Hand-over after visiting a specialist maker of welding and cutting equipment that sells through dealers to small steel shops. These shops cut tube and box section by hand and can't find the people. The maker wants a six-axis collaborative robot arm on its own pedestal, delivered with a plasma cutting torch. Dealers will also sell it for handling. Volume: 600 a year.

**Work**
- 12 kg payload at 1304 mm reach, repeating within ±0.1 mm.
- Every joint at least 100°/s. All but the elbow turn at least 300° each way, so programs need no unwinding.
- People work beside it. It must hold its load when power fails, be freed by hand without power, and show its state to all sides near the tool. ISO 10218-1 applies.
- IP54, 0 to 50 °C, grinding dust.

**Size and service**
- Arm at most 40 kg, for two fitters to lift; with pedestal and torch at most 100 kg.
- Floor space at most 500 × 500 mm; arm's mounting face 600 to 800 mm above the floor.
- A dealer must be able to exchange one joint on site with hand tools.

**Must fit**
- Tools: ISO 9409-1-50-4-M6, and an eight-pole M8 socket with 24 V.
- Existing benches: four M8 bolts on a 170 mm circle.
- Torch: 40 A machine torch, 30 mm barrel, 16 mm lead.
- Existing cabinet: 48 V DC, 500 W in ordinary work, 25 A for up to two seconds, CAN, and a separate safety line. On a stop it lets the drives ramp down, then cuts both supplies after 0.6 s (category 1, IEC 60204-1).

**Cost:** at most €9,500 to make arm and pedestal, without torch and cabinet.

**Shop:** CNC lathes and mills, welding, sheet cutting, paint and an assembly hall. Regular suppliers cover castings, forgings, extrusions, mouldings, rubber, springs, gears, motors and circuit boards.

# The design

**1. What full stretch asks of each joint**

The rated steady case is 12 kg held level at 1304 mm. Own weights are my mass estimate; I allow 75 % gear efficiency.

| Joint | Load + own weight | Gear bears | Motor needs / gives |
|---|---|---|---|
| J2 shoulder | 154 + 124 = 278 N m | 281 | 278/101/0.75 = 3.7 / 3.9 N m |
| J3 elbow | 81 + 43 = 124 N m | 140 | 1.6 / 1.8 N m |
| J4 wrist | 18 + 3 = 21 N m | 51 | 0.3 / 0.65 N m |

J5 carries less than J4. J6 carries only the load's offset from its own axis. J1 lifts nothing: its 433 N m peak accelerates about 33 kg m² at 13 rad/s². Its bearing, however, takes the whole overturning moment.

**2. Three joint sizes, not one or six**

One size throughout would be cheapest to stock. But three size-32 wrists add about 18 kg at 1.2 m, which is 212 N m more on J2, and take the arm past 40 kg. Six sizes would multiply dies and dealers' spares. I use strain wave gears of size 32 (J1, J2), 25 (J3) and 17 (J4 to J6). A size 25 at the shoulder would bear only 140 of the 278 N m.

For cost, J1 to J3 share brake parts (all but the spring), shaft bearings, shaft seals and drive board, although J3 needs less.

**3. T-shaped joints and a single bend**

Each housing is a T: the output at one end, a port at the side. The next joint bolts straight to a port, so most links need no bracket. The upper arm joins two ports. The forearm starts from J3's output and must turn square to it, so one elbow bend is unavoidable. 615 + 572 + 117 mm gives the 1304 mm.

**4. Turning 300° without cable loops**

A cable wound outside a 148 mm joint needs about 390 mm of slack for 300°, hanging where people work. So every shaft is hollow: 21 mm bore in J1 to J3, 12 mm in the wrist. Power, CAN and the safety line run from board to board in torsion-grade wire, tied on both sides of each joint. The 16 mm torch lead can't pass a 12 mm bore and runs outside, taped to the forearm.

**5. The stack inside a joint**

From the output: flange, gear with its crossed roller bearing, bearing plate, frameless motor in its carrier, brake, and a drive board between two encoder rings. One ring of screws clamps gear, plate and carrier to a ledge in the housing.

- Plate and carrier are 6061. The carrier's stator seat, bearing seat and pilot are turned in one chucking, because the air gap is 0.5 mm.
- A tube from the output flange passes through the motor and turns a 19-bit ring. One step at full reach is 2π × 1304/2¹⁹ = 0.016 mm.
- Output flanges are C45 steel in J1 to J3, and 7075 in the wrist to save weight.
- An aluminium block leads heat from the J1 to J3 boards into the carrier.

**6. Holding 12 kg without breaking the gear**

A rigid lock would send the falling arm's full shock through the gear. Instead a spring lifts a 6 mm pin into the path of a four-armed steel catch, held between bronze washers that slip. A nut sets the slip: 3.7 × 101 = 374 N m at J2, above the 278 N m to be held and below the 433 N m peak. Shock may send an estimated 440 through the gear, or 630 if friction later rises by half, under the 841 that it bears for a moment. J3 slips at 167 N m and the wrist at 66.

The solenoid pushes the pin down while the arm works. The price of a catch, from rest, is a small drop: up to 90°/101 = 0.9°, or about 20 mm at full reach from J2 alone.

**7. Housings the cost can bear**

A large housing milled from solid starts as a billet of about 10 kg. At 3,600 housings a year in three shapes, A356 gravity castings with sand cores serve the cost aim better.

The rear rim slopes 19° on the large size. It passes above the port's neck, yet falls to about 102 mm on the far side, which opens brake and board to the fingers. A moulded PC-ABS cap closes it.

**8. Arm tubes**

The upper arm is 104 × 4 mm tube, the forearm 84 × 3, both 6061. The smaller tube in the upper arm would bend 2.5 times as much. If brake friction rises by half, J2 may see an estimated 630 N m; over a 30,300 mm³ section modulus that is 21 MPa, where 6061-T6 beside a weld yields at about 115. Turned, flared ends are welded on, then milled and drilled in one fixture.

**9. Seams that a dealer can open**

Each seam is a spigot in a neck, clocked by a dowel and held by radial countersunk screws. The large seam has 24 M4: 24 × 3.5 kN × 0.12 × 0.067 m ≈ 675 N m by friction. At the six turning seams a white acetal ring covers the screws, and a rubber band on the housing runs on it to keep dust out. At the four fixed seams a band alone covers them.

**10. Tool end and torch**

The tool flange follows the ISO pattern. Behind it, twelve lamps shine through six wide windows into a light ring. The torch lies across the last axis, 25 mm from the flange, in a split aluminium clamp with a phenolic liner as insulation.

**11. A pedestal that can't stand free**

At the brief's limits, 112 kg with load on a 500 mm base resists 112 × 9.81 × 0.25 = 275 N m. A slipping brake can send an estimated 440 N m down the arm. So the pedestal is anchored to the floor and needs no ballast: a 250 × 300 × 6 box column between welded plates.

**Making**
- Gravity cast, machined, coated: housings, elbow bend, foot.
- Turned: flanges, output tubes, shafts, plates, carriers, brake hubs and nuts, hub spacers, encoder hubs, pins and guides, tie posts, tube ends, tool housing and flange, torch bracket and liner. Seal tracks are hardened and ground.
- Milled: torch clamp, heat blocks.
- Laser-cut: brake catches (hardened, ground), bronze washers, slide rings (formed hot), pedestal plates.
- Moulded: caps, cable brackets, light ring. Pressed rubber: bands and gaskets.
- Sawn: arm tubes, column. Coiled: brake pin springs.
- Bought: gears, motors, bearings, seals, solenoids, encoder rings, sockets, torch. Boards are assembled by a supplier.

**Assembly**
1. Fit stator and pin guide to the carrier; seal, bearings, shaft and rotor to the bearing plate.
2. Put both into the housing, then gear and screws.
3. Run in the brake, set and lock its nut, and key it on. Pass the output tube through.
4. From behind: pillars, pin, solenoid, board, encoder, cable bracket.
5. Build upward from pedestal to tool. At each seam fit screws and covers, then draw the harness through and plug it.
6. Fit gaskets and caps, then clamp the torch and tape its lead.

For service, a joint comes out after its two seams are opened and its harnesses unplugged.

**Check against the brief**
- 12 kg at 1304 mm: to be tested. By calculation J2 has 1 % in hand, less than the likely error of my mass estimate: the parts must be weighed before release, and if they are heavier, J2 needs a larger gear. Turned outward, the flange reaches 1343 mm, where 12 kg needs about 282 N m: the load must be less there, and its centre always close to the flange. J2's gear is rated 178 N m for full life, so constant work at 278 leaves (178/278)³ = 26 % of it. J1's bearing moment is to be confirmed with the supplier.
- 100°/s: met for one joint at a time, in moves of up to two seconds (J1 and J2 120, J3 150, wrist 180), but missed by J2 and J3 in lowering heavy loads, which their brakes allow only more slowly. Sustained at full stretch, 500 W gives J2 only 500 × 0.75/278 = 1.35 rad/s, or 77°/s. But no lift lasts longer than half a turn, 180/100 = 1.8 s, and at 278 × 1.75/0.75 = 650 W it stays within the 1,200 W (25 A) that the cabinet gives for two seconds. Up and down without pause averages 2 × 278/0.75/3.6 = 206 W.
- 300° each way: met by J1 and the wrist of the bare arm (360°), J4 only with the flange turned away from the forearm. Missed by J2, whose upper arm meets the pedestal before it hangs straight down, and with the torch, whose lead, taped to the forearm and hanging to the floor, restricts J1 and the wrist. None of this has a cheap cure, so a question to the buyer: are these limits acceptable, though torch programs will then need some unwinding? Harnesses worked through whole turns all day are wear parts.
- ±0.1 mm: to be tested.
- Holding on power failure: met from rest, after the small drop, by brakes that are tested at every switch-on. Missed in motion: if J2 is lowering the full load at 120°/s, it slips on through about 33 × 2.09²/2/(374 − 278) = 0.75 rad, or 43°. Even from 100°/s it would be 30°, and J3 slips on too, so lower speed limits for lowering heavy loads must be worked out before release. Untested, worn ones might not hold. A nut may be set 5 % low; a quarter less friction would then leave J2 374 × 0.95 × 0.75 = 266 N m for its 278, and J3 119 for its 124, with only the gears' own friction to make up the rest. Stronger springs would soon overload the seams, which hold 675 N m where J2 may already see 630. Both are estimates, so a large seam must be proved at 630 N m and an elbow seam at 265, or they need more screws. Instead of relying on stronger springs, each drive tests its brake against its motor at every switch-on, and refuses to work if it slips. The motor first takes the load. Then the pin rises, and motor and load together press the catch against it with 15 % more than the joint must hold: 278 × 1.15/101 = 3.2 N m at J2 and 1.4 at J3, which the motors can give even without a load. A sound brake passes even if set 5 % low, with 374 × 0.95/101 = 3.5 N m at J2. The washers slip only when the power or a drive fails, and a switch-on follows each time. Slip under shock and after wear is still to be tested.
- Freeing by hand: missed. It needs no power, but a cap must be unscrewed with a hex key before a finger reaches the solenoid's button. For someone who is pinned this is too slow: each cap needs a sealed, recessed button over the solenoid's. Three things have to be worked out for it. The push needed under load is to be tested, since J2's catch can bear on its pin with 278/101/0.0303 = 91 N. A stiff stem must cross the 10 to 21 mm under the cap's crown, clear of the bus wires that bend down beside the solenoid. And the seal must never hold the stem down, or the brake stays off. The handbook says that the arm must be supported while a brake is freed.
- State shown to all sides: met by the light ring, which is closed all round, 25 mm behind the flange's face.
- ISO 10218-1, contact forces sensed from motor current, IP54, grinding dust and 0 to 50 °C: to be tested. The safety functions' performance levels are also to be worked out.
- Mass: met, about 33 of 40 kg for the arm and 88 of 100 kg in all.
- Floor space and height: met, 400 × 450 mm (limit 500 × 500) and 700 mm (600 to 800).
- Tool, bench and torch interfaces: met, by four M6 on 50 mm and the eight-pole M8 socket with 24 V, four M8 on 170 mm, and a 30 mm liner.
- Cabinet: met for 48 V, CAN and safety line. The ramp-down isn't shown: to stop the full load within 0.5 s from 120°/s downward, J2 needs 278 + 33 × 2.09/0.5 = 416 of its 433 N m. If the weighed arm needs more, that speed must fall. Average power in ordinary work: to be tested.
- Joint exchange with hand tools: met in construction, as 2 and 2.5 mm hex keys open seams and caps; time to be tested.
- €9,500: not costed; suppliers' prices at 600 a year are needed before release. Castings, three joint sizes and the shared J1 to J3 parts serve it.

The model that follows doesn't have the cap buttons yet. They must be in before it is released, because people work within the arm's reach.

design.py (build123d, millimetres) builds the pieces and their assembly, and ends with product, the parts list, where each made piece names the folder of its shop programs. Its other words: bodies: what moves as one, the first standing still; joins: how the copies of a body hold; joints: a tree, each at 0 in the pose drawn; couples: gears, screws, belts and cables; followers: pushed along until they touch; springs: their two ends; order: each copy with the way it comes from, and how far; show: about six seconds of the product at work; stands: false if it is held, hung or bolted down; mounted: what a wall, door or bench holds; yearly: how many are made in a year; spec: the ratings, loads, sizes and flows of such a product; drives: what moves each axis; tools: tool points with their payload; harnesses: wires and cables with their ends, holds and runs, cut to length; tolerances: datums, sizes and fits that matter, by piece. Part 1 of 3:

FILE: design.py
"""Six-axis collaborative arm, 12 kg at 1304 mm, on its pedestal and with a plasma torch."""
from collections import defaultdict
from dataclasses import dataclass
from functools import cache
from math import cos, degrees, hypot, log, pi, radians, sin, tan

from build123d import *


# ---------------------------------------------------------------- axes and pose
SHOULDER_HEIGHT, UPPER_ARM, FOREARM, FLANGE_REACH = 185, 615, 572, 103
HEADING, LEAN, ELBOW_ANGLE, WRIST_1, WRIST_2, WRIST_3 = 150, 15, 75, 31, -18, -7

# ---------------------------------------------------------------- shop sizes
EDGE = 0.3  # lead-in chamfer of turned pieces
EDGE_BREAK = 0.5  # chamfer of the cut edges that a hand meets
SLIP, PILOT, BOND, BEARING_FIT, BAND_STRETCH, ROOT_STRETCH, SEAL_GRIP = 0.04, 0.02, 0.06, 0.01, 1.4, 1, 0.2  # on the diameter
PITCH = {3: 0.5, 4: 0.7, 5: 0.8, 6: 1, 8: 1.25}
CLEAR = {3: 3.4, 4: 4.5, 5: 5.5, 6: 6.6, 8: 9}
COUNTERBORE, DOWEL_DEPTH = {3: 6, 4: 8, 5: 9.5}, 8
CLOCK_PIN, CLOCK_DEPTH, CLOCK_HOLE, CLOCK_Z, CLOCK_NOTCH, SEAM_DOWEL, DRIVE_DOWEL = 3, 5, 3.2, -3, 5, 8, 12
SUNK_HEAD, SUNK_BY = 2.24, 0.2  # ISO 10642 head in diameters; how far it lies under the neck


# ---------------------------------------------------------------- joint modules
# A module's z runs along its axis from the output seam to the cap, and x points to its side port.
@dataclass(frozen=True)
class Spindle:
    """Diameters of the motor shaft and of all that sits behind the motor"""
    name: str
    cable_bore: float
    tube: float
    shaft_bore: float
    collar: float
    collar_pcd: float
    seal_entry: float  # DIN 3760: the small end of the cone that opens the seal's lip
    seal: float
    front: tuple  # bearing: number, bore, outside, width
    back: tuple
    tail: tuple
    inner_seal: tuple  # shaft, outside, width
    brake_seat: float
    clutch: float
    catch: float
    ring_bore: float
    ring_eye: float  # where the code ring's face begins
    ring: float
    pole: float  # width of a pole of the master track, as the reader chip needs it
    track: float  # from the master track in to the nonius track, likewise
    ring_collar: float
    bulk: float  # mass of the small bought parts, against the main spindle's
    pillar_pcd: float
    board: float
    notch_r: float
    notches: int
    plug_r: float
    lead_slot: float
    tie_shift: float
    post: str

    solenoid_r = property(lambda s: s.catch / 2 + 2)
    pin_r = property(lambda s: s.catch / 2 + 0.3)  # an arm's flank meets the pin at its full width
    reader_r = property(lambda s: CODE_PAIRS * s.pole / pi - s.track / 2)  # midway between the two tracks


MAIN = Spindle("Main", cable_bore=21, tube=25, shaft_bore=26, collar=42, collar_pcd=36, seal_entry=38.5, seal=52,
               front=(6707, 35, 44, 5), back=(6706, 30, 37, 4), tail=(6705, 25, 32, 4), inner_seal=(30, 37, 4),
               brake_seat=38, clutch=48, catch=60,
               ring_bore=34, ring_eye=29, ring=46, pole=2, track=4, ring_collar=42, bulk=1,  # read by an iC-MU200
               pillar_pcd=80, board=92, notch_r=41, notches=3, plug_r=33.5, lead_slot=10, tie_shift=5, post="Tall tie post")
SMALL = Spindle("Wrist", cable_bore=12, tube=15, shaft_bore=16, collar=30, collar_pcd=24, seal_entry=27.3, seal=37,
                front=(6705, 25, 32, 4), back=(6704, 20, 27, 4), tail=(6702, 15, 21, 4), inner_seal=(18, 24, 3),
                brake_seat=26, clutch=33, catch=44,
                ring_bore=24, ring_eye=20, ring=34, pole=1.5, track=3.6, ring_collar=28, bulk=0.48,  # read by an iC-MU150
                pillar_pcd=53, board=74, notch_r=30.5, notches=6, plug_r=22.5, lead_slot=7, tie_shift=2, post="Short tie post")

SEAM_GAP, BAND_THICK, BAND_PROUD, RING_SHOWN = 0.8, 1.5, 0.3, 6.4
BAND_SEAT, BAND_SEAT_DEPTH, BAND_ROOM, LIP_WIDTH, LIP_HEIGHT = 1, 2.5, 2.4, 1.4, 0.5
RING_THICK, RING_OVERHANG, RING_STEP, RING_LAP, RING_END_ROOM, RING_LAP_PLAY = 1, 0.3, RING_SHOWN + 0.5, 5, 1.2, 0.02
RATING_PLATE, RATING_PLATE_Z = (66, 44, 0.3), 8
CAP_WALL, CAP_WELL, CAP_BOSS, CAP_COLLAR, CAP_SEAT, CAP_DRAFT = 2, 6.2, 9.4, 5.6, 4, 0.6
GASKET, GASKET_GAP, GASKET_BEAD, GASKET_HOLE, GASKET_EYE = 2.4, 2, 0.9, 6.6, 9.6
LUG, LUG_HEIGHT, LUG_SPOT, LUG_SPOT_DEPTH = 7.6, 8, 4, 1.5
FLANGE_COLLAR, FLANGE_WEB, COLLAR_PLAY, GEAR_SEAL, ORING_CORD, ORING_GLAND = 6, 4.5, 1, 3, 1.5, 1.25
GEAR_SCREWS, SPLINE_SCREWS = 12, 16  # the bolt circles of the SHG-2SH gear units
PLATE, PLATE_SPIGOT, SEAL_WIDTH, PLATE_WEB, BACK_WALL, SPRING_ROOM, CARRIER_PLAY = 4, 2, 4, 1.5, 7, 1.2, 0.2
CAM_WEB, COLLAR_REACH, SEAL_TRACK, CAM_SCREWS, CAM_THREAD, FLAT_DEPTH, FLAT_LENGTH = 4, 8, 2.4, 4, 7, 0.3, 3.5
# Heights of the brake count from the motor carrier's back.
SHAFT_TAIL, KEY, KEY_Z, KEY_SEAT, KEY_PLAY = 8, (2, 2, 6), 4.2, 1.2, 0.1  # key DIN 6885 A
HUB_FOOT, HUB_FLANGE, HUB_TOP, HUB_THICK, HUB_LIP, CODE_RING, READ_GAP = 1, 2.85, 11.5, 5.5, 1, 2, 1.5
CODE_PAIRS, CODE_WEB, CODE_SPIGOT = 32, 0.8, 1
HUB_END = HUB_TOP + CODE_SPIGOT
CATCH_THICK, CATCH_ARM, CATCH_ARMS, CATCH_PLAY, CATCH_CORNER, WASHER, FLUTE, FLUTES = 1.5, 5, 4, 0.3, 0.5, 0.61, 3.2, 4
CATCH_Z = HUB_FLANGE + WASHER
PACK_TOP = CATCH_Z + CATCH_THICK + WASHER
NUT_PITCH, NUT_THICK, NUT_WALL, NUT_HOLE, NUT_HOLES = 0.75, 3.5, 4, 2, 4
HUB_NOSE_WALL, TAIL_PLAY, BOARD_BORE_ROOM = 0.9, 0.5, 1.5
SOLENOID, SOLENOID_EAR, SOLENOID_PILLAR, SOLENOID_ROOM, STROKE = (10, 11, 20), (2, 9.5, 1.5), 6, 0.8, 3.2
PUSH_ROD, PLUNGER, BUTTON = 2, 4, 6
BRAKE_PIN, PIN_POCKET, PIN_SPRING, GUIDE, GUIDE_COLLAR, GUIDE_FLOOR, GUIDE_VENT = 6, (4.2, 6.5), (0.3, 3.8, 9, 15.8), 8, 9, 1, 1.5
PIN_TOP, PIN_FOOT = SOLENOID_PILLAR - STROKE, GUIDE_FLOOR - BACK_WALL
HEAT_X, HEAT_BLOCK, HEAT_NOTCH, HEAT_CORNER, HEAT_SCREWS, HEAT_SEAT, HEAT_PAD = 31, (12, 56, 12), 18, 4, 46, 4.5, 3.2
WAVES, WAVE_THICK, WAVE_FREE = 4, 0.3, 1.8
PILLAR, UPPER_PILLAR, TOOL_PILLAR, PILLAR_AF, PILLAR_STUD, PILLAR_THREAD = 15, 18, 12, 5.5, 5, 6
TIE_POSTS = {"Short tie post": 11, "Tall tie post": 39}
POST_D, POST_HEAD, POST_WAIST, POST_SLOT, POST_RELIEF = 5.5, 2.5, (4, 3), (0.79, 1.2), (2.3, 1.5)
BOARD_THICK, BOARD_HOLE, BOARD_NOTCH = 1.6, 3.2, 10
HUB_NOSE = PILLAR + BOARD_THICK + READ_GAP - HUB_END - TAIL_PLAY
BRACKET_THICK, BRACKET_WIDTH, BRACKET_PAD, BRACKET_BRIDGE, TIE_SLOT = 2, 7, (7, 12), 4, 1.6
TUBE_HEAD, GROMMET_GRIP, GROMMET_LIP, GROMMET_GROOVE, GROMMET_SLIT = 1.5, 2.5, 1.5, (1.1, 2.2), 0.1
PILLAR_ANGLES, BRAKE_BAY, MOTOR_BAY = (60, 180, 300), 120, 240
POLE_WIRES = {"Main": 4, "Wrist": 2}  # fine wires side by side for each pole of the 48 V
SIGNAL_PINS, TOOL_BUS_PINS = ["CANH", "CANL", "SAFE"], ["+48V_TOOL", "GND", "CANH", "CANL"]
TOOL_FEED_PINS = [*SIGNAL_PINS, "GND", "+48V_TOOL"]
MOTOR_PINS = {"Main": list("UUVVWW" * 2), "Wrist": list("UVW")}
BRAKE_PLUG = {"Main": (39, 161), "Wrist": (29, 150)}  # radius and angle on the board
TOOL_PINS = ["AI1", "AI2", "DI1", "DI2", "+24V", "DO1", "DO2", "GND"]  # without the serial line


@dataclass(frozen=True)
class Module:
    """One size of joint: its skin first, then its gear and motor."""
    name: str
    d: float
    wall: float
    port_z: float
    port_x: float
    blend: float
    rim_z: float
    slant: float
    top_z: float
    tilt: float
    cap_edge: float
    cap_taper: float
    cap_pcd: float
    cap_screws: int
    neck: float
    spigot: float
    seam_screw: tuple  # thread, length
    screws: int  # round each seam: their friction alone bears a stop on the brake with the full load, as a torque or a bending moment
    gear_size: int
    gear: float
    gear_pcd: float
    gear_screw: tuple
    spline: float
    spline_pcd: float
    spline_grid: int  # equal divisions on which its screws stand
    spline_screw: tuple
    cam: float
    spline_z: float
    race_z: float
    gear_z: float
    ledge_bore: float
    stator: float
    air_gap: float
    stack: float
    end_turn: float
    spindle: Spindle
    gear_grams: float
    motor_grams: float
    motor_torque: float
    motor_amps: float
    brake_spring: tuple  # thickness, free height, height as set
    brake_torque: float  # at which the catch slips, as its nut is set
    rated: float
    peak: float
    speed: float

    neck_d = property(lambda m: m.d - 2 * BAND_THICK)
    land = property(lambda m: m.neck_d + 2 * RING_THICK)
    ledge_z = property(lambda m: m.gear_z + 2 * PLATE)
    ledge_top = property(lambda m: m.race_z + m.gear_screw[1] + 1)
    shaft_z = property(lambda m: m.gear_z - COLLAR_REACH)
    bearing_z = property(lambda m: m.gear_z + SEAL_WIDTH + PLATE_WEB)
    rotor_z = property(lambda m: m.bearing_z + m.spindle.front[3])
    stack_z = property(lambda m: m.rotor_z + 1 + m.end_turn)
    wall_z = property(lambda m: m.stack_z + m.stack + m.end_turn + 1.5)
    back_z = property(lambda m: m.wall_z + BACK_WALL)
    nut_z = property(lambda m: m.back_z + PACK_TOP + m.brake_spring[2])
    shaft_end = property(lambda m: m.back_z + SHAFT_TAIL)
    seal_floor = property(lambda m: m.spline_z - m.spindle.inner_seal[2])
    band_seat = property(lambda m: m.d - 2 * BAND_SEAT)
    board_top = property(lambda m: m.back_z + PILLAR + BOARD_THICK)
    encoder_z = property(lambda m: m.board_top + READ_GAP)
    tube_end = property(lambda m: m.encoder_z + CODE_RING + HUB_THICK - HUB_LIP)
    tube_mouth = property(lambda m: m.tube_end + HUB_LIP + GROMMET_GRIP)
    tube_nose = property(lambda m: -m.neck - TUBE_HEAD - GROMMET_GRIP)
    carrier = property(lambda m: m.stator + 5)
    lead_r = property(lambda m: (m.stator - m.spindle.lead_slot) / 2 - 1)
    post_r = property(lambda m: (m.carrier - POST_D) / 2)


LARGE = Module("Large", d=148, wall=5, port_z=81, port_x=90, blend=9, rim_z=127, slant=19, top_z=155, tilt=6,
               cap_edge=7, cap_taper=1.5, cap_pcd=134, cap_screws=6, neck=11, spigot=134, seam_screw=(4, 12), screws=24,
               gear_size=32, gear=142, gear_pcd=132, gear_screw=(5, 40), spline=110, spline_pcd=100, spline_grid=16, spline_screw=(5, 12),
               cam=80, spline_z=-2, race_z=18, gear_z=40, ledge_bore=122, stator=115, air_gap=74, stack=25, end_turn=7,
               spindle=MAIN, gear_grams=3100, motor_grams=1250, motor_torque=3.9, motor_amps=16,
               brake_spring=(0.8, 1.8, 1.45), brake_torque=3.7, rated=281, peak=433, speed=120)
ELBOW = Module("Elbow", d=116, wall=4.5, port_z=59, port_x=80, blend=8, rim_z=100, slant=17, top_z=125, tilt=5,
               cap_edge=8, cap_taper=1.5, cap_pcd=103, cap_screws=3, neck=9, spigot=104, seam_screw=(3, 10), screws=24,
               gear_size=25, gear=110, gear_pcd=102, gear_screw=(4, 35), spline=85, spline_pcd=77, spline_grid=16, spline_screw=(4, 12),
               cam=62, spline_z=-2, race_z=13, gear_z=32, ledge_bore=93, stator=85, air_gap=56, stack=16, end_turn=4.5,
               spindle=MAIN, gear_grams=1440, motor_grams=560, motor_torque=1.8, motor_amps=9,
               brake_spring=(0.65, 1.45, 1.15), brake_torque=1.65, rated=140, peak=204, speed=150)
WRIST = Module("Wrist", d=85, wall=3.5, port_z=55, port_x=62, blend=11, rim_z=86, slant=16, top_z=112, tilt=4,
               cap_edge=9, cap_taper=2.5, cap_pcd=71, cap_screws=3, neck=9, spigot=74, seam_screw=(3, 10), screws=10,
               gear_size=17, gear=80, gear_pcd=74, gear_screw=(3, 30), spline=60, spline_pcd=54, spline_grid=20, spline_screw=(3, 10),
               cam=42, spline_z=-1, race_z=10, gear_z=26, ledge_bore=67, stator=60, air_gap=38, stack=14, end_turn=4,
               spindle=SMALL, gear_grams=630, motor_grams=260, motor_torque=0.65, motor_amps=4,
               brake_spring=(0.45, 1.05, 0.85), brake_torque=0.65, rated=51, peak=70, speed=180)
RATIO = 101  # 200 and 202 teeth, the circular spline is the output

# ---------------------------------------------------------------- links
BEND_LEG = 68  # from the corner of the elbow bend's axes to each of its faces
BEND_WALL, BEND_MOUTH, BEND_LIP = 4.5, ELBOW.spigot - 4, ELBOW.neck + 1.5
UPPER_TUBE, UPPER_WALL, FORE_TUBE, FORE_WALL, WELD_SPIGOT = 104, 4, 84, 3, 8


@dataclass(frozen=True)
class TubeEnd:
    """A flared end of an arm tube: z runs from the port's face into the tube."""
    name: str
    port: Module
    d: float
    spigot: float
    neck: float
    rim: float
    length: float
    flare: float
    tube: float
    wall: float


SHOULDER_END = TubeEnd("Upper arm shoulder", LARGE, LARGE.d, LARGE.spigot, 9, 3, 42, 32, UPPER_TUBE, UPPER_WALL)
UPPER_END = TubeEnd("Upper arm elbow", ELBOW, ELBOW.d, ELBOW.spigot, 7, 3, 42, 90, UPPER_TUBE, UPPER_WALL)
FORE_END = TubeEnd("Forearm elbow", ELBOW, ELBOW.d, ELBOW.spigot, 10, 6, 56, 58, FORE_TUBE, FORE_WALL)
WRIST_END = TubeEnd("Forearm wrist", WRIST, WRIST.d, WRIST.spigot, 6, 3, 20, 125, FORE_TUBE, FORE_WALL)
UPPER_LENGTH = UPPER_ARM - LARGE.port_x - ELBOW.port_x - SHOULDER_END.length - UPPER_END.length
FORE_LENGTH = FOREARM - BEND_LEG - WRIST.port_x - FORE_END.length - WRIST_END.length

# ---------------------------------------------------------------- pedestal and foot
PEDESTAL_TURN, TOP_PLATE, COLUMN, COLUMN_WALL, COLUMN_CORNER = 35, (270, 330, 9), (250, 300), 6, 18
PEDESTAL_HEIGHT, FLOOR_PLATE, ANCHORS, ANCHOR_HOLE, PLATE_CORNER = 700, (400, 450, 9.53), (340, 390), 18, 12
COLUMN_LENGTH = PEDESTAL_HEIGHT - TOP_PLATE[2] - FLOOR_PLATE[2]
FOOT_D, FOOT_RIM, FOOT_CONE, FOOT_WALL, FOOT_HEIGHT = 200, 20, 186, 7, SHOULDER_HEIGHT - LARGE.port_z
FOOT_BOLT, FOOT_PCD, FOOT_SEAT, FOOT_SCALLOP, FOOT_BOSS, FOOT_DOWEL, FOOT_SLOT, DOWEL_PCD = 8, 170, 16, 21, 32, 8, 9, 186
SOCKET_Z, SOCKET_X, SOCKET_PAD, SOCKET_THREAD, SOCKET_PITCH, SOCKET_DEPTH = 50, 92, 36, 25, 1.5, 24
SOCKET_TAIL, TOOL_SOCKET_TAIL = 12, 5
EARTH_R, EARTH_Z, EARTH_BOSS, EARTH_ANGLE, POST_ANGLE, EARTH_LUG = 72, 30, 14, 108, 70, 0.8

# ---------------------------------------------------------------- tool end and torch
TOOL_FACE = WRIST.port_z - FLANGE_REACH
LIGHT_TOP, LIGHT_BOTTOM, LIGHT_WALL, LIGHT_SLEEVE, TOOL_SHOULDER = -14, -24, 2, 80.5, -38
TOOL_BORE, TOOL_FLOOR, TOOL_PCD, TOOL_SCREWS, TOOL_PILOT = 64, -33, 72.5, 6, 2
LIGHT_WINDOW, LIGHT_WINDOW_PCD, LAMPS = (36, 5), 90, 12  # a window's diameter and height
TOOL_BOARD, TOOL_BOARD_BORE, TOOL_BOARD_PCD, TOOL_SCREW_SEAT, TOOL_THREAD, CLAMP_THREAD = 58, 16, 44, -34, 7.5, 10
TOOL_SOCKET_Z, TOOL_SOCKET_X, TOOL_SOCKET_THREAD, TOOL_SOCKET_SPOT, TOOL_SOCKET_DEPTHS = -31.5, 41, 8, 11.5, (7, 21)
ISO_RIM, ISO_PCD, ISO_RECESS, ISO_RECESS_DEPTH, ISO_PIN, ISO_THREAD = 63, 50, 31.5, 6, 6, 8.5  # ISO 9409-1-50-4-M6
CLAMP, CLAMP_PLATE, CLAMP_AXIS, CLAMP_GAP, CLAMP_SCREWS, CLAMP_CORNER, CLAMP_PILOT = (30, 48, 19), 5, 25, 1, (14, 39), 1, 3
CLAMP_SINK, BRACKET_WELL = 3.2, 11
BRACKET_PILOT = ISO_RECESS - 2 * SLIP  # room for the dowel's position
TORCH_D, TORCH_BACK, TORCH_BARREL, TORCH_CAP, TORCH_TIP, LINER_D, LINER_SLIT = 30, 34, 138, 166, 190, 33, 2
TORCH_SEAMS, RACK_GROOVE, RACK_ANGLE, RACK_HOLES, CLAMP_SIDE_HOLE = (-100, -95), (3, 0.8, 16), 275, (-85, -42), (2.5, 4)
BOOT_D, BOOT_RADIUS, BOOT_ANGLE, BOOT_TURN, BOOT_RIBS, BOOT_CUFF = 23, 120, 37, 120, 16, 3
# In the lead: net, wires that share it, their size, and its amps without end; one hose of plasma air and two of cooling air
TORCH_WIRES, TORCH_HOSES = (("ELECTRODE", 6, "2.5 mm2", 40), ("PILOT", 2, "2.5 mm2", 4), ("CAP", 1, "AWG22", 0.1), ("CAP_RETURN", 1, "AWG22", 0.1)), 3
LEAD_D, STRAP_WIDTH, STRAP_THICK, STRAPS_AT, STRAP_TURNS = 16, 45, 0.4, (160, 412), (86, 92)


# ================================================================ sketches and cutters
def eased(loop):
    """A half section, (diameter, z) counter-clockwise, with a lead-in on each square outer corner.
    A third number is the radius of a hollow arc that ends at that point."""
    out = []
    for before, here, after in zip(loop[-1:] + loop[:-1], loop, loop[1:] + loop[:1]):
        a = ((here[0] - before[0]) / 2, here[1] - before[1])
        b = ((after[0] - here[0]) / 2, after[1] - here[1])
        la, lb = hypot(*a), hypot(*b)
        if here[0] and a[0] * b[1] - a[1] * b[0] > 0.999 * la * lb and min(la, lb) > 2.6 * EDGE:
            out += [(here[0] - 2 * EDGE * a[0] / la, here[1] - EDGE * a[1] / la),
                    (here[0] + 2 * EDGE * b[0] / lb, here[1] + EDGE * b[1] / lb)]
        else:
            out.append(here)
    return out


def half_section(loop):
    with BuildSketch(Plane.XZ) as sketch:
        with BuildLine():
            for a, b in zip(loop, loop[1:] + loop[:1]):
                if len(b) > 2:
                    RadiusArc((a[0] / 2, a[1]), (b[0] / 2, b[1]), b[2])
                else:
                    Line((a[0] / 2, a[1]), (b[0] / 2, b[1]))
        make_face()
    return sketch.sketch


def turned(loop):
    with BuildPart() as part:
        revolve(half_section(loop), Axis.Z)
    return part.part


def ring_loop(bore, outside, z0, z1):
    return [(bore, z0), (outside, z0), (outside, z1), (bore, z1)]


def ring(bore, outside, z0, z1):
    return turned(ring_loop(bore, outside, z0, z1))


def drilled_depth(size, thread):
    return thread + 3 * PITCH[size]


@cache
def tapped(size, thread):
    """A blind tapped hole that runs down from the origin."""
    core, deep = size - PITCH[size], drilled_depth(size, thread)
    return turned([(0, -deep - 0.3 * core), (core, -deep), (core, -thread), (size, -thread), (size, EDGE), (0, EDGE)])


@cache
def reamed(d, depth=DOWEL_DEPTH, spare=1):
    """A blind dowel hole, drilled by `spare` deeper than it is reamed."""
    core, deep = d - 0.2, depth + spare
    return turned([(0, -deep - 0.3 * core), (core, -deep), (core, -depth), (d, -depth), (d, EDGE), (0, EDGE)])


def drilled(d, depth):
    return turned([(0, -depth - 0.3 * d), (d, -depth), (d, EDGE), (0, EDGE)])


@cache
def plain(d, depth):
    return ring(0, d, -depth, 0)


def sink_mouth(size):
    return SUNK_HEAD * size + 2 * SUNK_BY


@cache
def countersunk(size, depth):
    d, mouth = CLEAR[size] - 0.2, sink_mouth(size)
    return turned([(0, -depth), (d, -depth), (d, (d - mouth) / 2), (mouth + 2, 1), (0, 1)])


def creases(solid):
    """The edges at which two faces meet at an angle."""
    normals = defaultdict(list)
    for face in solid.faces():
        for edge in face.edges():
            normals[edge].append(face.normal_at(edge @ 0.5))
    return [edge for edge, sides in normals.items() if sides[0].dot(sides[-1]) < 0.95]


FLIP = Rot(180, 0, 0)


def around(pcd, count, z=0, start=0):
    return [Rot(0, 0, start + 360 * k / count) * Pos(pcd / 2, 0, z) for k in range(count)]


def facing_x(x, z):
    """A frame at (x, 0, z) whose z points along +x."""
    return Location(Plane((x, 0, z), x_dir=(0, 0, 1), z_dir=(1, 0, 0)))


def radial(m, d):
    """The seam screws' places round a neck or spigot of diameter d that ends at z = 0."""
    return [at * facing_x(0, 0) for at in around(d, m.screws, -m.neck / 2, 180 / m.screws)]


def seam_dowel(spigot):
    """The pin in a spigot that clocks its seam."""
    return facing_x(spigot / 2, CLOCK_Z)


def seam_notch(spigot):
    """Takes that pin, in the edge of the neck."""
    with BuildPart() as notch:
        with Locations((spigot / 2 + 3, 0, 0)):
            Box(10, CLOCK_PIN + SLIP, 2 * CLOCK_NOTCH)
    return notch.part


def port(m):
    return facing_x(m.port_x, m.port_z)


def slanted(z, angle):
    return Plane(Pos(0, 0, z) * Rot(0, -angle, 0))


def rim(m):
    return slanted(m.rim_z, m.slant)


def lugs(m):
    """Where the cap's screws cross the rim; x points outward."""
    return [Pos(0, 0, at.position.X * tan(radians(m.slant))) * at for at in around(m.cap_pcd, m.cap_screws, m.rim_z, 180 / m.cap_screws)]


def gear_bolts(m, z):
    return around(m.gear_pcd, GEAR_SCREWS, z)


def drive_dowel(m, z):
    """Clocks motor carrier and bearing plate in the housing."""
    return around(m.gear_pcd, 1, z, 180 / GEAR_SCREWS)[0] * FLIP


def spline_bolts(m, z):
    """SHG-17 has its 16 threads on 20 equal divisions."""
    grid = around(m.spline_pcd, m.spline_grid, z, 180 / m.spline_grid)
    return [at for k, at in enumerate(grid) if k % (m.spline_grid // 4) < SPLINE_SCREWS // 4]


def pillars(s, z=0):
    return [Rot(0, 0, a) * Pos(s.pillar_pcd / 2, 0, z) for a in PILLAR_ANGLES]


def pin_place(m):
    return Rot(0, 0, BRAKE_BAY) * Pos(m.spindle.pin_r, 0, m.back_z)


def solenoid_place(m):
    return Rot(0, 0, BRAKE_BAY) * Pos(m.spindle.solenoid_r, 0, m.back_z)


def solenoid_screws(m):
    return [solenoid_place(m) * Pos(SOLENOID_EAR[0], side * SOLENOID_EAR[1], 0) for side in (1, -1)]


def heat_place(m):
    return Pos(0, 0, m.back_z) * Rot(0, 0, MOTOR_BAY)


def heat_screws(z=0):
    return [Pos(HEAT_X, side * HEAT_SCREWS / 2, z) for side in (1, -1)]


def back_threads(m):
    return pillars(m.spindle, m.back_z) + solenoid_screws(m) + [heat_place(m) * at for at in heat_screws() if m.spindle is MAIN]


def post_place(m):
    return Pos(m.post_r, 0, m.back_z)


# ================================================================ housings and caps
@cache
def housing_skin(m):
    """Barrel and side port, blended, and longer at all three ends than the housing."""
    with BuildPart() as skin:
        add(ring(0, m.d, -30, m.top_z + 40), rotation=(0, 0, 180))
        with Locations(facing_x(0, m.port_z)):
            add(turned([(0, 0), (m.d - 4, 0), (m.d, m.port_x + 10), (0, m.port_x + 10)]))
        fillet(skin.edges().filter_by(GeomType.BSPLINE), m.blend)
    return skin.part


@cache
def housing_room(m):
    """The cored room behind the gear's ledge and inside the port."""
    with BuildPart() as room:
        with Locations(facing_x(0, m.port_z)):
            add(ring(0, m.spigot - 4, 0, m.port_x + 25))
        add(ring(0, m.d, -30, m.ledge_top), rotation=(0, 0, 180), mode=Mode.SUBTRACT)
        add(ring(0, m.d - 2 * m.wall, m.ledge_top, m.top_z + 25), rotation=(0, 0, 150))
        for at in lugs(m):
            with BuildSketch(Plane(at).offset(-LUG_HEIGHT)):
                with Locations((LUG / 2, 0)):
                    SlotCenterToCenter(LUG, LUG)
            extrude(amount=LUG_HEIGHT + 4, mode=Mode.SUBTRACT)
    return room.part


def neck_cut(m, d):
    """What the lathe takes off round a neck that ends at z = 0 and carries a band of diameter d."""
    return turned([(0, 0), (d - 2 * BAND_THICK - 2 * EDGE, 0), (d - 2 * BAND_THICK, -EDGE), (d - 2 * BAND_THICK, -m.neck),
                   (d + 14, -m.neck), (d + 14, 30), (0, 30)])


def socket_loop(m, spigot):
    """The bore of a neck, which takes the next piece's spigot."""
    return [(0, -m.neck - 1), (spigot, -m.neck - 1), (spigot, -0.5), (spigot + 1, 0), (0, 0)]


def gear_seat_loop(m):
    return [(0, SEAM_GAP), (m.gear + 1, SEAM_GAP), (m.gear, SEAM_GAP + 1), (m.gear, m.ledge_z), (m.ledge_bore, m.ledge_z),
            (m.ledge_bore, m.ledge_top + 1), (0, m.ledge_top + 1)]


def housing(m):
    with BuildPart() as part:
        add(housing_skin(m))
        split(bisect_by=rim(m), keep=Keep.BOTTOM)
        split(bisect_by=Plane.XY.offset(SEAM_GAP))
        add(housing_room(m), mode=Mode.SUBTRACT)
        revolve(half_section(gear_seat_loop(m)), Axis.Z, mode=Mode.SUBTRACT)
        with Locations(port(m)):
            add(neck_cut(m, m.d), mode=Mode.SUBTRACT)
            add(turned(socket_loop(m, m.spigot)), mode=Mode.SUBTRACT)
            add(seam_notch(m.spigot), mode=Mode.SUBTRACT)
        add(ring(m.band_seat, m.band_seat + 2 * BAND_ROOM, 0, SEAM_GAP + BAND_SEAT_DEPTH), rotation=(0, 0, 180), mode=Mode.SUBTRACT)
        with Locations(drive_dowel(m, m.ledge_z)):
            add(plain(CLOCK_PIN, m.ledge_top - m.ledge_z), mode=Mode.SUBTRACT)
        with Locations([port(m) * at for at in radial(m, m.neck_d)]):
            add(countersunk(m.seam_screw[0], 7), mode=Mode.SUBTRACT)
        with Locations(gear_bolts(m, m.ledge_top)):
            add(plain(m.gear_screw[0], m.ledge_top - m.ledge_z), mode=Mode.SUBTRACT)
        with Locations(lugs(m)):
            Hole(LUG_SPOT / 2, LUG_SPOT_DEPTH)
            Hole(3 / 2, LUG_HEIGHT)
    return part.part


def cap_body(m, inset):
    """The cap's tapered wall and tilted crown, reaching down past its rim."""
    low = m.rim_z - m.d / 2 * tan(radians(m.slant))
    with BuildPart() as body:
        with BuildSketch(Plane.XY.offset(low)):
            Circle(m.d / 2 - inset)
        extrude(amount=m.d * 0.7, taper=m.cap_taper)
        split(bisect_by=slanted(m.top_z, m.tilt).offset(-inset), keep=Keep.BOTTOM)
        fillet(body.faces().sort_by(Axis.Z)[-1].edges(), m.cap_edge - inset)
    return body.part


def cap_seats(m):
    return [at * Pos(0, 0, GASKET_GAP + CAP_SEAT) for at in lugs(m)]


@cache
def cap_well():
    """A screw's well and hole, drafted toward the crown."""
    grow = 2 * tan(radians(CAP_DRAFT))
    return turned([(0, -7), (CLEAR[3], -7), (CLEAR[3] + 7 * grow, 0), (CAP_WELL, 0), (CAP_WELL + 60 * grow, 60), (0, 60)])


@cache
def cap_room(m):
    """The inside of a cap; the screw bosses blend into its wall and crown."""
    with BuildPart() as room:
        add(cap_body(m, CAP_WALL))
        for at in lugs(m):
            with BuildSketch(Plane(at).offset(-2)):
                with Locations((CAP_BOSS / 2, 0)):
                    SlotCenterToCenter(CAP_BOSS, CAP_BOSS)
            extrude(amount=60, taper=-CAP_DRAFT, mode=Mode.SUBTRACT)
        if m is ELBOW:  # its blends run out on the rim
            split(bisect_by=rim(m))
        fillet([edge for edge in creases(room.part) if rim(m).to_local_coords(edge @ 0.5).Z > EDGE], CAP_WALL / 2)
    return room.part


@cache
def cap_collars(m):
    """Pass through the gasket and seat on the lugs, and so set its squeeze"""
    with BuildPart() as collars:
        with Locations(lugs(m)):
            add(turned([(0, -GASKET_GAP), (CAP_COLLAR - 0.2, -GASKET_GAP), (CAP_COLLAR, 2 * GASKET_GAP), (0, 2 * GASKET_GAP)]))
        split(bisect_by=rim(m))
    return collars.part


def cap(m):
    with BuildPart() as part:
        add(cap_body(m, 0))
        split(bisect_by=rim(m).offset(GASKET_GAP))
        add(cap_room(m), mode=Mode.SUBTRACT)
        add(cap_collars(m))
        with Locations(cap_seats(m)):
            add(cap_well(), rotation=(0, 0, 90), mode=Mode.SUBTRACT)
    return part.part


def gasket(m):
    """Lies flat on the rim; its round bead shows along the seam."""
    stretch, inner = 1 / cos(radians(m.slant)), m.d / 2 - m.wall
    eyes = [(at.position.X * stretch + GASKET_GAP / 2 * tan(radians(m.slant)), at.position.Y) for at in lugs(m)]
    with BuildPart() as part:
        with BuildSketch():
            Ellipse((m.d / 2 + GASKET_BEAD) * stretch, m.d / 2 + GASKET_BEAD)
        extrude(amount=GASKET)
        fillet(part.edges().filter_by(GeomType.ELLIPSE), GASKET_BEAD)
        with BuildSketch():
            Ellipse(inner * stretch, inner)
            with Locations(eyes):
                Circle(GASKET_EYE / 2, mode=Mode.SUBTRACT)
                Circle(GASKET_HOLE / 2)
        extrude(amount=GASKET, mode=Mode.SUBTRACT)
    return part.part


def seam_band(m):
    """Grips the housing's nose and closes the running gap: its greased lip runs on the slide ring. Drawn as moulded, under the size of both.
    The lip is stretched further than the root and the skirt is hollow between them, so both press: the lip with 1.3 to 2 N, the root with about 1 N."""
    grip, lip, outside = m.band_seat - ROOT_STRETCH, m.land - BAND_STRETCH, m.d + 2 * BAND_PROUD
    edge, root, hollow = RING_SHOWN - m.neck, SEAM_GAP + BAND_SEAT_DEPTH, lip + 2 * LIP_HEIGHT
    return turned([(lip, edge), (outside, edge), (outside, root), (grip, root), (grip, SEAM_GAP), (hollow, SEAM_GAP),
                   (hollow, edge + LIP_WIDTH + LIP_HEIGHT), (lip, edge + LIP_WIDTH)])


def arc_strip(bore, thick, z0, z1, start, end):
    """Part of a ring. start and end are lengths along its bore, from -x."""
    with BuildPart() as part:
        section = half_section(ring_loop(bore, bore + 2 * thick, z0, z1)).rotate(Axis.Z, 180 + degrees(2 * start / bore))
        revolve(section, Axis.Z, degrees(2 * (end - start) / bore))
    return part.part


def slide_ring(m):
    """A strip that covers the seam screws and is the land of the band's lip. z runs from the seam along the neck.
    Its stepped ends lap under that lip, so the joint stays shut while the strip grows with heat"""
    step, half = m.neck - RING_STEP, RING_LAP / 2
    with BuildPart() as part:
        revolve(half_section(ring_loop(m.neck_d, m.land, -RING_OVERHANG, m.neck)), Axis.Z)
        for cut in ((-1, step, half, half + RING_END_ROOM), (step - RING_LAP_PLAY, step, -half, half), (step - RING_LAP_PLAY, m.neck + 1, -half - RING_END_ROOM, -half)):
            add(arc_strip(m.neck_d - RING_THICK, 2 * RING_THICK, *cut), mode=Mode.SUBTRACT)
    return part.part


def tube_band(e):
    return ring(e.d - 2 * BAND_THICK - BAND_STRETCH, e.d + 2 * BAND_PROUD, -e.port.neck, e.neck)


# ================================================================ the drive's made pieces
def flange_loop(m):
    seat, collar, seal = m.spindle.tube + 1, m.gear - COLLAR_PLAY, m.spindle.inner_seal[1]
    return eased([(seat, -m.neck), (m.spigot - PILOT, -m.neck), (m.spigot - PILOT, 0), (collar, 0), (collar, FLANGE_COLLAR),
                  (m.spline, FLANGE_COLLAR), (m.spline, m.spline_z), (seal, m.spline_z), (seal, m.seal_floor), (seat, m.seal_floor)])


def seam_thread(m):
    """How deep a seam screw's hole in the output flange is tapped."""
    return m.seam_screw[1] - (m.neck_d - m.spigot) / 2 + 1.5


def output_flange(m):
    size = m.spline_screw[0]
    with BuildPart() as part:
        revolve(half_section(flange_loop(m)), Axis.Z)
        with Locations(seam_dowel(m.spigot)):
            add(reamed(CLOCK_PIN, CLOCK_DEPTH, 0.5), mode=Mode.SUBTRACT)
        with Locations([at * FLIP for at in spline_bolts(m, -m.neck)]):
            add(plain(CLEAR[size], m.neck + m.spline_z), mode=Mode.SUBTRACT)
            add(plain(COUNTERBORE[size], m.neck + m.spline_z - FLANGE_WEB), mode=Mode.SUBTRACT)
        with Locations(radial(m, m.spigot)):
            add(tapped(m.seam_screw[0], seam_thread(m)), mode=Mode.SUBTRACT)
    return part.part


def journal_z(m):
    """Where the output tube's ground journal for tail bearing and encoder hub begins."""
    return m.back_z + SHAFT_TAIL - 1.5


def output_tube_loop(m, stock=0):
    s = m.spindle
    run, journal, seat, head = s.tube + 0.2, s.tube - BEARING_FIT + stock, s.tube + 1 - BOND, s.tube + 8
    return eased([(s.cable_bore, m.tube_nose), (s.tube, m.tube_nose), (s.tube, -m.neck - TUBE_HEAD), (head, -m.neck - TUBE_HEAD), (head, -m.neck),
                  (seat, -m.neck), (seat, m.seal_floor), (run, m.seal_floor), (run, journal_z(m) - 1), (journal, journal_z(m)),
                  (journal, m.tube_end), (s.cable_bore, m.tube_end)])


def grommet_groove(s, end, side):
    """For the bead of the grommet on an end that faces to that side: diameter, from, to."""
    return s.tube - 1, *sorted(end - side * z for z in GROMMET_GROOVE)


def flat_r(s):
    return s.tube / 2 - FLAT_DEPTH


def output_tube(m):
    s = m.spindle
    groove, z0, z1 = grommet_groove(s, m.tube_nose, -1)
    with BuildPart() as part:
        revolve(half_section(output_tube_loop(m)), Axis.Z)
        add(ring(groove, s.tube + 1, z0, z1), mode=Mode.SUBTRACT)
        with Locations((flat_r(s), 0, m.tube_end)):
            Box(2, s.tube, 2 * FLAT_LENGTH, align=(Align.MIN, Align.CENTER, Align.CENTER), mode=Mode.SUBTRACT)
    return part.part


def race_diameters(bearing):
    """The inner ring's outside and the outer ring's bore."""
    _, bore, outside, _ = bearing
    return round(bore + (outside - bore) / 3, 1), round(outside - (outside - bore) / 3, 1)


def plate_loop(m):
    """The plate is piloted in the gear's seat, and its spigot pilots the motor carrier by the stator's bore."""
    s, back = m.spindle, m.gear_z + PLATE
    lip, hub, seat = race_diameters(s.front)[1], s.seal + 5, s.front[2] + PILOT
    return eased([(s.seal, m.gear_z), (m.gear - PILOT, m.gear_z), (m.gear - PILOT, back), (m.stator - PILOT, back), (m.stator - PILOT, back + PLATE_SPIGOT),
                  (hub, back + PLATE_SPIGOT), (hub, m.rotor_z), (seat, m.rotor_z), (seat, m.bearing_z), (lip, m.bearing_z),
                  (lip, m.gear_z + SEAL_WIDTH), (s.seal, m.gear_z + SEAL_WIDTH)])


def bearing_plate(m):
    with BuildPart() as part:
        revolve(half_section(plate_loop(m)), Axis.Z)
        with Locations(gear_bolts(m, m.gear_z)):
            Hole(CLEAR[m.gear_screw[0]] / 2, PLATE)
        with Locations(drive_dowel(m, m.gear_z)):
            Hole(CLOCK_HOLE / 2, PLATE)
    return part.part


def carrier_loop(m):
    s, front, stop = m.spindle, m.gear_z + PLATE, m.stack_z + m.stack
    lip, floor = race_diameters(s.back)[0] + 1, m.wall_z + s.back[3] + SPRING_ROOM
    return eased([(m.stator, front), (m.gear - CARRIER_PLAY, front), (m.gear - CARRIER_PLAY, m.ledge_z), (m.carrier, m.ledge_z), (m.carrier, m.back_z), (lip, m.back_z),
                  (lip, floor), (s.back[2] + BEARING_FIT, floor), (s.back[2] + BEARING_FIT, m.wall_z), (m.stator - 2, m.wall_z), (m.stator - 2, stop), (m.stator, stop)])


def lead_place(m):
    return Rot(0, 0, MOTOR_BAY) * Pos(m.lead_r, 0, m.back_z)


def motor_carrier(m):
    with BuildPart() as part:
        revolve(half_section(carrier_loop(m)), Axis.Z)
        with Locations(gear_bolts(m, m.ledge_z)):
            add(plain(CLEAR[m.gear_screw[0]], PLATE), mode=Mode.SUBTRACT)
        with Locations(back_threads(m)):
            Hole(3 / 2, BACK_WALL)
        with Locations(post_place(m)):
            add(tapped(3, PILLAR_THREAD), mode=Mode.SUBTRACT)
        with Locations(drive_dowel(m, m.gear_z + PLATE)):
            add(plain(CLOCK_HOLE, PLATE), mode=Mode.SUBTRACT)
        with Locations(pin_place(m)):
            Hole(GUIDE / 2, BACK_WALL)
        with BuildSketch(Plane(lead_place(m))):  # the motor's leads leave at the rim, clear of the brake's catch
            with Locations((10, 0)):
                SlotCenterToCenter(20, m.spindle.lead_slot)
        extrude(amount=-BACK_WALL - 0.5, mode=Mode.SUBTRACT)
    return part.part


def shaft_loop(m, stock=0):
    """The seal runs on the collar, which ends in a cone of 30 degrees or less: it opens the lip while the front bearing already guides the shaft.
    stock: what is left for grinding on both, and on each diameter that fits."""
    s = m.spindle
    front, seat = s.front[1] + BEARING_FIT + stock, s.front[1] - 3 - BOND + stock
    back, tail, back_end = s.back[1] + BEARING_FIT + stock, s.back[1] - SLIP + stock, m.wall_z + s.back[3]
    return eased([(s.shaft_bore, m.shaft_z), (s.collar + stock, m.shaft_z), (s.collar + stock, m.gear_z + SEAL_TRACK), (s.seal_entry + stock, m.bearing_z),
                  (front, m.bearing_z), (front, m.rotor_z - 0.2), (seat, m.rotor_z - 0.2), (seat, m.wall_z), (back, m.wall_z), (back, back_end),
                  (tail, back_end + 1), (tail, m.shaft_end), (s.shaft_bore, m.shaft_end)])


def key_place(m):
    """The middle of the key seat's floor."""
    return facing_x(m.spindle.back[1] / 2 - KEY_SEAT, m.back_z + KEY_Z)


def motor_shaft(m):
    s = m.spindle
    with BuildPart() as part:
        revolve(half_section(shaft_loop(m)), Axis.Z)
        with Locations([at * FLIP for at in around(s.collar_pcd, CAM_SCREWS, m.shaft_z)]):
            add(tapped(3, CAM_THREAD), mode=Mode.SUBTRACT)
        with BuildSketch(Plane(key_place(m))):
            SlotOverall(KEY[2], KEY[0])
        extrude(amount=KEY[1], mode=Mode.SUBTRACT)
    return part.part


def hub_spacer_loop(s):
    """Stands between the rear bearing's inner ring and the brake hub, and so sets the height of the catch and the motor's code ring."""
    return eased(ring_loop(s.back[1] + 0.1, race_diameters(s.back)[0], s.back[3] - BACK_WALL, HUB_FOOT))


def brake_hub_loop(s):
    """z counts from the motor carrier's back. Above the friction washers the seat has a fine thread for the nut."""
    top, (_, _, seat, width) = HUB_END, s.tail
    return eased([(s.back[1], HUB_FOOT), (s.clutch, HUB_FOOT), (s.clutch, HUB_FLANGE), (s.brake_seat, HUB_FLANGE), (s.brake_seat, HUB_TOP),
                  (s.ring_bore - SLIP, HUB_TOP), (s.ring_bore - SLIP, top), (seat + PILOT, top), (seat + PILOT, top - width), (s.back[1], top - width)])


def flutes(s, z=0):
    """Where the friction washers' lobes key into the hub."""
    return around(s.brake_seat + 0.4, FLUTES, z, 45)


def keyway_r(s):
    return s.back[1] / 2 - KEY_SEAT + KEY[1] + KEY_PLAY


def brake_hub(s):
    with BuildPart() as part:
        revolve(half_section(brake_hub_loop(s)), Axis.Z)
        with BuildSketch(Plane.XY.offset(HUB_FLANGE)):
            with Locations(flutes(s)):
                Circle(FLUTE / 2)
        extrude(amount=PILLAR, mode=Mode.SUBTRACT)
        Box(keyway_r(s), KEY[0], PILLAR, align=(Align.MIN, Align.CENTER, Align.MIN), mode=Mode.SUBTRACT)
    return part.part


def brake_nut_loop(s, bore):
    outside = s.brake_seat + 2 * NUT_WALL
    return [(bore, 0), *eased(ring_loop(0, outside, 0, NUT_THICK))[1:-1], (bore, NUT_THICK)]


def nut_holes(s):
    return around(s.brake_seat + NUT_WALL, NUT_HOLES, NUT_THICK)


def brake_nut(s):
    """Sets the slip torque, with a pin wrench. The keyed washer under its spring keeps the catch's torque off it."""
    with BuildPart() as part:
        revolve(half_section(brake_nut_loop(s, s.brake_seat)), Axis.Z)
        with Locations(nut_holes(s)):
            Hole(NUT_HOLE / 2)
    return part.part


def friction_washer(s):
    with BuildPart() as part:
        with BuildSketch():
            Circle(s.clutch / 2)
            Circle((s.brake_seat + CATCH_PLAY) / 2, mode=Mode.SUBTRACT)
            with Locations(flutes(s)):
                Circle((FLUTE - CATCH_PLAY) / 2)
        extrude(amount=WASHER)
    return part.part


def brake_spring_size(s):
    """Outside and bore."""
    return s.clutch - 1, s.brake_seat + 0.4


def brake_spring_force(m):
    """Newtons as set for a friction of 0.2, after DIN EN 16984. The spring works on the rising part of its curve: the nut makes up for 0.15 to 0.3."""
    (outside, bore), (thick, free, fitted) = brake_spring_size(m.spindle), m.brake_spring
    ratio, cone, travel = outside / bore, free / thick - 1, (free - fitted) / thick
    k1 = ((ratio - 1) / ratio) ** 2 / ((ratio + 1) / (ratio - 1) - 2 / log(ratio)) / pi
    return 905000 * thick ** 4 / (k1 * outside ** 2) * travel * ((cone - travel) * (cone - travel / 2) + 1)


def brake_catch(s):
    with BuildPart() as part:
        with BuildSketch() as star:
            Circle(s.clutch / 2 + 0.5)
            with PolarLocations(s.catch / 4, CATCH_ARMS):
                Rectangle(s.catch / 2, CATCH_ARM)
            roots, tips = star.vertices().group_by(lambda corner: round(hypot(corner.X, corner.Y), 1))
            fillet(roots, 2 * CATCH_CORNER)
            fillet(tips, CATCH_CORNER)
            Circle((s.brake_seat + CATCH_PLAY) / 2, mode=Mode.SUBTRACT)
        extrude(amount=CATCH_THICK)
    return part.part


def pin_guide_loop():
    return eased([(0, -BACK_WALL), (GUIDE + SLIP, -BACK_WALL), (GUIDE + SLIP, 0), (GUIDE_COLLAR, 0), (GUIDE_COLLAR, PIN_TOP),
                  (BRAKE_PIN, PIN_TOP), (BRAKE_PIN, PIN_FOOT), (0, PIN_FOOT)])


def make_brake_pin_guide():
    """Pressed into the motor carrier; it backs the pin up to just under the catch."""
    with BuildPart() as part:
        revolve(half_section(pin_guide_loop()), Axis.Z)
        Hole(GUIDE_VENT / 2)
    return part.part


def brake_pin_loop(stock=0):
    d, (pocket, depth) = BRAKE_PIN - 2 * SLIP + stock, PIN_POCKET
    return [(pocket, PIN_FOOT), *eased(ring_loop(0, d, PIN_FOOT, PIN_TOP))[1:], (0, PIN_FOOT + depth), (pocket, PIN_FOOT + depth)]


def make_brake_pin():
    """Its spring lifts it through the catch's path with 2.0 to 1.3 N; the solenoid only holds it down."""
    with BuildPart() as part:
        revolve(half_section(brake_pin_loop()), Axis.Z)
    return part.part


def make_brake_pin_spring():
    wire, outside, *_ = PIN_SPRING
    return ring(outside - 2 * wire, outside, 0, PIN_POCKET[1])


def encoder_hub_loop(s):
    """Its lip stops on the output tube's end, which sets the read gap. Its nose reaches through the board and shuts the tail bearing in."""
    top, nose, spigot = CODE_RING + HUB_THICK, s.tube + 2 * HUB_NOSE_WALL, CODE_RING - CODE_SPIGOT
    return eased([(s.tube, -HUB_NOSE), (nose, -HUB_NOSE), (nose, spigot),
                  (s.ring_bore - SLIP, spigot), (s.ring_bore - SLIP, CODE_RING), (s.ring_collar, CODE_RING), (s.ring_collar, top), (s.tube, top),
                  (s.tube, top + GROMMET_GRIP), (s.cable_bore, top + GROMMET_GRIP), (s.cable_bore, top - HUB_LIP), (s.tube, top - HUB_LIP)])


def encoder_hub_groove(s):
    return grommet_groove(s, CODE_RING + HUB_THICK + GROMMET_GRIP, 1)

def encoder_hub(s):
    groove, z0, z1 = encoder_hub_groove(s)
    with BuildPart() as part:
        revolve(half_section(encoder_hub_loop(s)), Axis.Z)
        add(ring(groove, s.tube + 1, z0, z1), mode=Mode.SUBTRACT)
        with Locations(facing_x(s.ring / 2, CODE_RING + HUB_THICK / 2)):
            Hole(3 / 2, s.ring / 2)
    return part.part


def heat_outline():
    """Lies under the six transistors, and is notched for the motor's plug and leads."""
    with BuildSketch() as outline:
        with Locations((HEAT_X, 0)):
            RectangleRounded(*HEAT_BLOCK[:2], HEAT_CORNER)
        with Locations((HEAT_X + HEAT_NOTCH / 2, 0)):
            RectangleRounded(HEAT_NOTCH, HEAT_NOTCH, HEAT_CORNER, mode=Mode.SUBTRACT)
    return outline.sketch


def make_heat_block():
    """Leads the heat of a main drive board's bridge into the motor carrier. Relieved underneath for the brake."""
    with BuildPart() as part:
        extrude(heat_outline(), amount=HEAT_BLOCK[2])
        add(ring(0, 2 * MAIN.solenoid_r, 0, SOLENOID_PILLAR), mode=Mode.SUBTRACT)
        with Locations(heat_screws(HEAT_BLOCK[2])):
            CounterBoreHole(CLEAR[3] / 2, COUNTERBORE[3] / 2, HEAT_BLOCK[2] - HEAT_SEAT)
    return part.part


def bracket_span(s):
    return s.pillar_pcd * sin(radians(60))


def cable_bracket(s):
    """A bar between two pillars, with a bridge to which the harness is tied."""
    with BuildPart() as part:
        with BuildSketch():
            SlotCenterToCenter(bracket_span(s), BRACKET_WIDTH, rotation=90)
            with GridLocations(1, bracket_span(s), 1, 2):
                Circle(CLEAR[3] / 2, mode=Mode.SUBTRACT)
            with Locations((-s.tie_shift, 0)):
                RectangleRounded(*BRACKET_PAD, 1.5)
                with GridLocations(1, BRACKET_BRIDGE + TIE_SLOT, 1, 2):
                    RectangleRounded(3, TIE_SLOT, 0.4, mode=Mode.SUBTRACT)
        extrude(amount=BRACKET_THICK)
    return part.part


def post_waist(post):
    """Diameter, from, to."""
    top = TIE_POSTS[post] - POST_HEAD
    return POST_WAIST[0], top - POST_WAIST[1], top


def tie_z(post):
    return sum(post_waist(post)[1:]) / 2


def tie_post_loop(post):
    return eased([(0, -PILLAR_STUD), (3, -PILLAR_STUD), (3, 0), (POST_D, 0), (POST_D, TIE_POSTS[post]), (0, TIE_POSTS[post])])


def tie_post(post):
    """The harness's tie lies in its waist, under a slotted head, and draws the bundle against both shoulders. Its stud takes thread lock."""
    waist, z0, z1 = post_waist(post)
    with BuildPart() as part:
        revolve(half_section(tie_post_loop(post)), Axis.Z)
        add(ring(waist, POST_D + 1, z0, z1), mode=Mode.SUBTRACT)
        add(ring(POST_RELIEF[0], POST_D, -POST_RELIEF[1], 0), mode=Mode.SUBTRACT)
        with Locations((0, 0, TIE_POSTS[post])):
            Box(2 * POST_D, POST_SLOT[0], 2 * POST_SLOT[1], mode=Mode.SUBTRACT)
    return part.part


def drive_board(s):
    with BuildPart() as part:
        with BuildSketch():
            Circle(s.board / 2)
            Circle(s.tube / 2 + BOARD_BORE_ROOM, mode=Mode.SUBTRACT)
            with PolarLocations(s.notch_r + BOARD_NOTCH, s.notches):
                RectangleRounded(2 * BOARD_NOTCH, BOARD_NOTCH, 3, mode=Mode.SUBTRACT)
            if s is MAIN:  # the port's notch is deeper, for the elbow's tall tie post
                with Locations(Rot(0, 0, -MOTOR_BAY) * Pos(ELBOW.post_r - POST_D / 2 - 1 + BOARD_NOTCH, 0)):
                    RectangleRounded(2 * BOARD_NOTCH, BOARD_NOTCH, 3, mode=Mode.SUBTRACT)
            with Locations(Rot(0, 0, BRAKE_BAY - MOTOR_BAY) * Pos(s.solenoid_r - SOLENOID[0] / 2 - SOLENOID_ROOM, 0)):
                RectangleRounded(s.board / 2, SOLENOID[1] + 2 * SOLENOID_ROOM, 1, align=(Align.MIN, Align.CENTER), mode=Mode.SUBTRACT)
            with Locations(pillars(s)):
                Circle(BOARD_HOLE / 2, mode=Mode.SUBTRACT)
        extrude(amount=BOARD_THICK)
    return part.part


# ================================================================ links
def tube_end_loop(e):
    inner, mouth, plug, neck = e.tube - 2 * e.wall - 6, e.spigot - 16, e.tube - 2 * e.wall - 0.3, e.d - 2 * BAND_THICK
    through = [(inner, e.length + WELD_SPIGOT), (inner, e.length - 6), (mouth, e.neck / 2)]
    return eased([(mouth, -e.port.neck), (e.spigot - PILOT, -e.port.neck), (e.spigot - PILOT, 0), (neck, 0), (neck, e.neck), (e.d, e.neck),
                  (e.d, e.neck + e.rim), (e.tube, e.length, e.flare), (plug, e.length), (plug, e.length + WELD_SPIGOT), *through])


def tube_end(e):
    with BuildPart() as part:
        revolve(half_section(tube_end_loop(e)), Axis.Z)
        with Locations(radial(e.port, e.spigot)):
            Hole(e.port.seam_screw[0] / 2, 10)
        with Locations(seam_dowel(e.spigot)):
            add(reamed(CLOCK_PIN, CLOCK_DEPTH, 0.5), mode=Mode.SUBTRACT)
    return part.part


def arm_tube(d, wall, length):
    with BuildPart() as part:
        with BuildSketch():
            Circle(d / 2)
            Circle(d / 2 - wall, mode=Mode.SUBTRACT)
        extrude(amount=length)
    return part.part


BEND_PORT = facing_x(BEND_LEG, BEND_LEG) * Rot(0, 0, 180)
BEND_NECKS = (FLIP, BEND_PORT)


def bend_body(d, *leg):
    """Two like legs at a right angle with a ball of diameter d between them. leg: (diameter, z) from the open end toward the ball, with the face at z = 0."""
    with BuildPart() as body:
        with BuildSketch(Plane.XZ):
            with BuildLine():
                Polyline((0, BEND_LEG + d / 2), (0, leg[0][1]), *[(size / 2, z) for size, z in leg], (d / 2, BEND_LEG))
                RadiusArc((d / 2, BEND_LEG), (0, BEND_LEG + d / 2), -d / 2)
            make_face()
        revolve(axis=Axis.Z)
        mitre = Plane((0, 0, BEND_LEG), z_dir=(1, 0, 1))
        split(bisect_by=mitre, keep=Keep.BOTTOM)
        mirror(about=mitre)
    return body.part


@cache
def bend_skin():
    """As thick as the elbow's housing, and longer at both ends than the bend."""
    return bend_body(ELBOW.d, (ELBOW.d, -10))


@cache
def bend_room():
    bore = ELBOW.d - 2 * BEND_WALL
    return bend_body(bore, (BEND_MOUTH, -25), (BEND_MOUTH, BEND_LIP), (bore, BEND_LIP + (bore - BEND_MOUTH) / 2))


def make_elbow_bend():
    """Its two necks are alike, so it fits either way round."""
    with BuildPart() as part:
        add(bend_skin())
        add(bend_room(), mode=Mode.SUBTRACT)
        for face in BEND_NECKS:
            with Locations(face):
                add(neck_cut(ELBOW, ELBOW.d), mode=Mode.SUBTRACT)
                add(turned(socket_loop(ELBOW, ELBOW.spigot)), mode=Mode.SUBTRACT)
                add(seam_notch(ELBOW.spigot), mode=Mode.SUBTRACT)
            with Locations([face * at for at in radial(ELBOW, ELBOW.neck_d)]):
                add(countersunk(ELBOW.seam_screw[0], 7), mode=Mode.SUBTRACT)
    return part.part


# ================================================================ foot and pedestal
FOOT_BOLTS, FOOT_DOWELS = around(FOOT_PCD, 4, 0, 45), around(DOWEL_PCD, 2, 0, 90)
FOOT_TOP, SOCKET_PLACE = Pos(0, 0, FOOT_HEIGHT), facing_x(SOCKET_X, SOCKET_Z)
EARTH_PLACE, FOOT_POST = (Rot(0, 0, angle) * Pos(EARTH_R, 0, EARTH_Z) * FLIP for angle in (EARTH_ANGLE, POST_ANGLE))


@cache
def foot_skin(past=0):
    """past: how far it runs on beyond its two faces."""
    shoulder = FOOT_HEIGHT - LARGE.neck
    with BuildPart() as skin:
        revolve(half_section([(0, -past), (FOOT_D, -past), (FOOT_D, FOOT_RIM), (FOOT_CONE, FOOT_RIM + 4), (LARGE.d, shoulder),
                              (LARGE.d, FOOT_HEIGHT + past), (0, FOOT_HEIGHT + past)]), Axis.Z)
        with Locations(SOCKET_PLACE):
            add(plain(SOCKET_PAD, 20))
    return skin.part


@cache
def foot_room():
    shoulder, wide = FOOT_HEIGHT - LARGE.neck, FOOT_CONE - 2 * FOOT_WALL
    with BuildPart() as room:
        revolve(half_section([(0, -25), (wide, -25), (wide, FOOT_RIM), (LARGE.spigot - 4, shoulder - 2),
                              (LARGE.spigot - 4, FOOT_HEIGHT + 25), (0, FOOT_HEIGHT + 25)]), Axis.Z)
        with BuildSketch(Plane.XY.offset(-2)):
            with PolarLocations(FOOT_PCD / 2 + 10, 4, 45):
                SlotCenterToCenter(20, FOOT_BOSS)
        extrude(amount=FOOT_HEIGHT, mode=Mode.SUBTRACT)
        with BuildSketch(Plane.XY.offset(EARTH_Z)):
            with Locations([Rot(0, 0, angle) * Pos(EARTH_R + 10, 0) for angle in (EARTH_ANGLE, POST_ANGLE)]):
                SlotCenterToCenter(20, EARTH_BOSS)
        extrude(amount=14, mode=Mode.SUBTRACT)
    return room.part
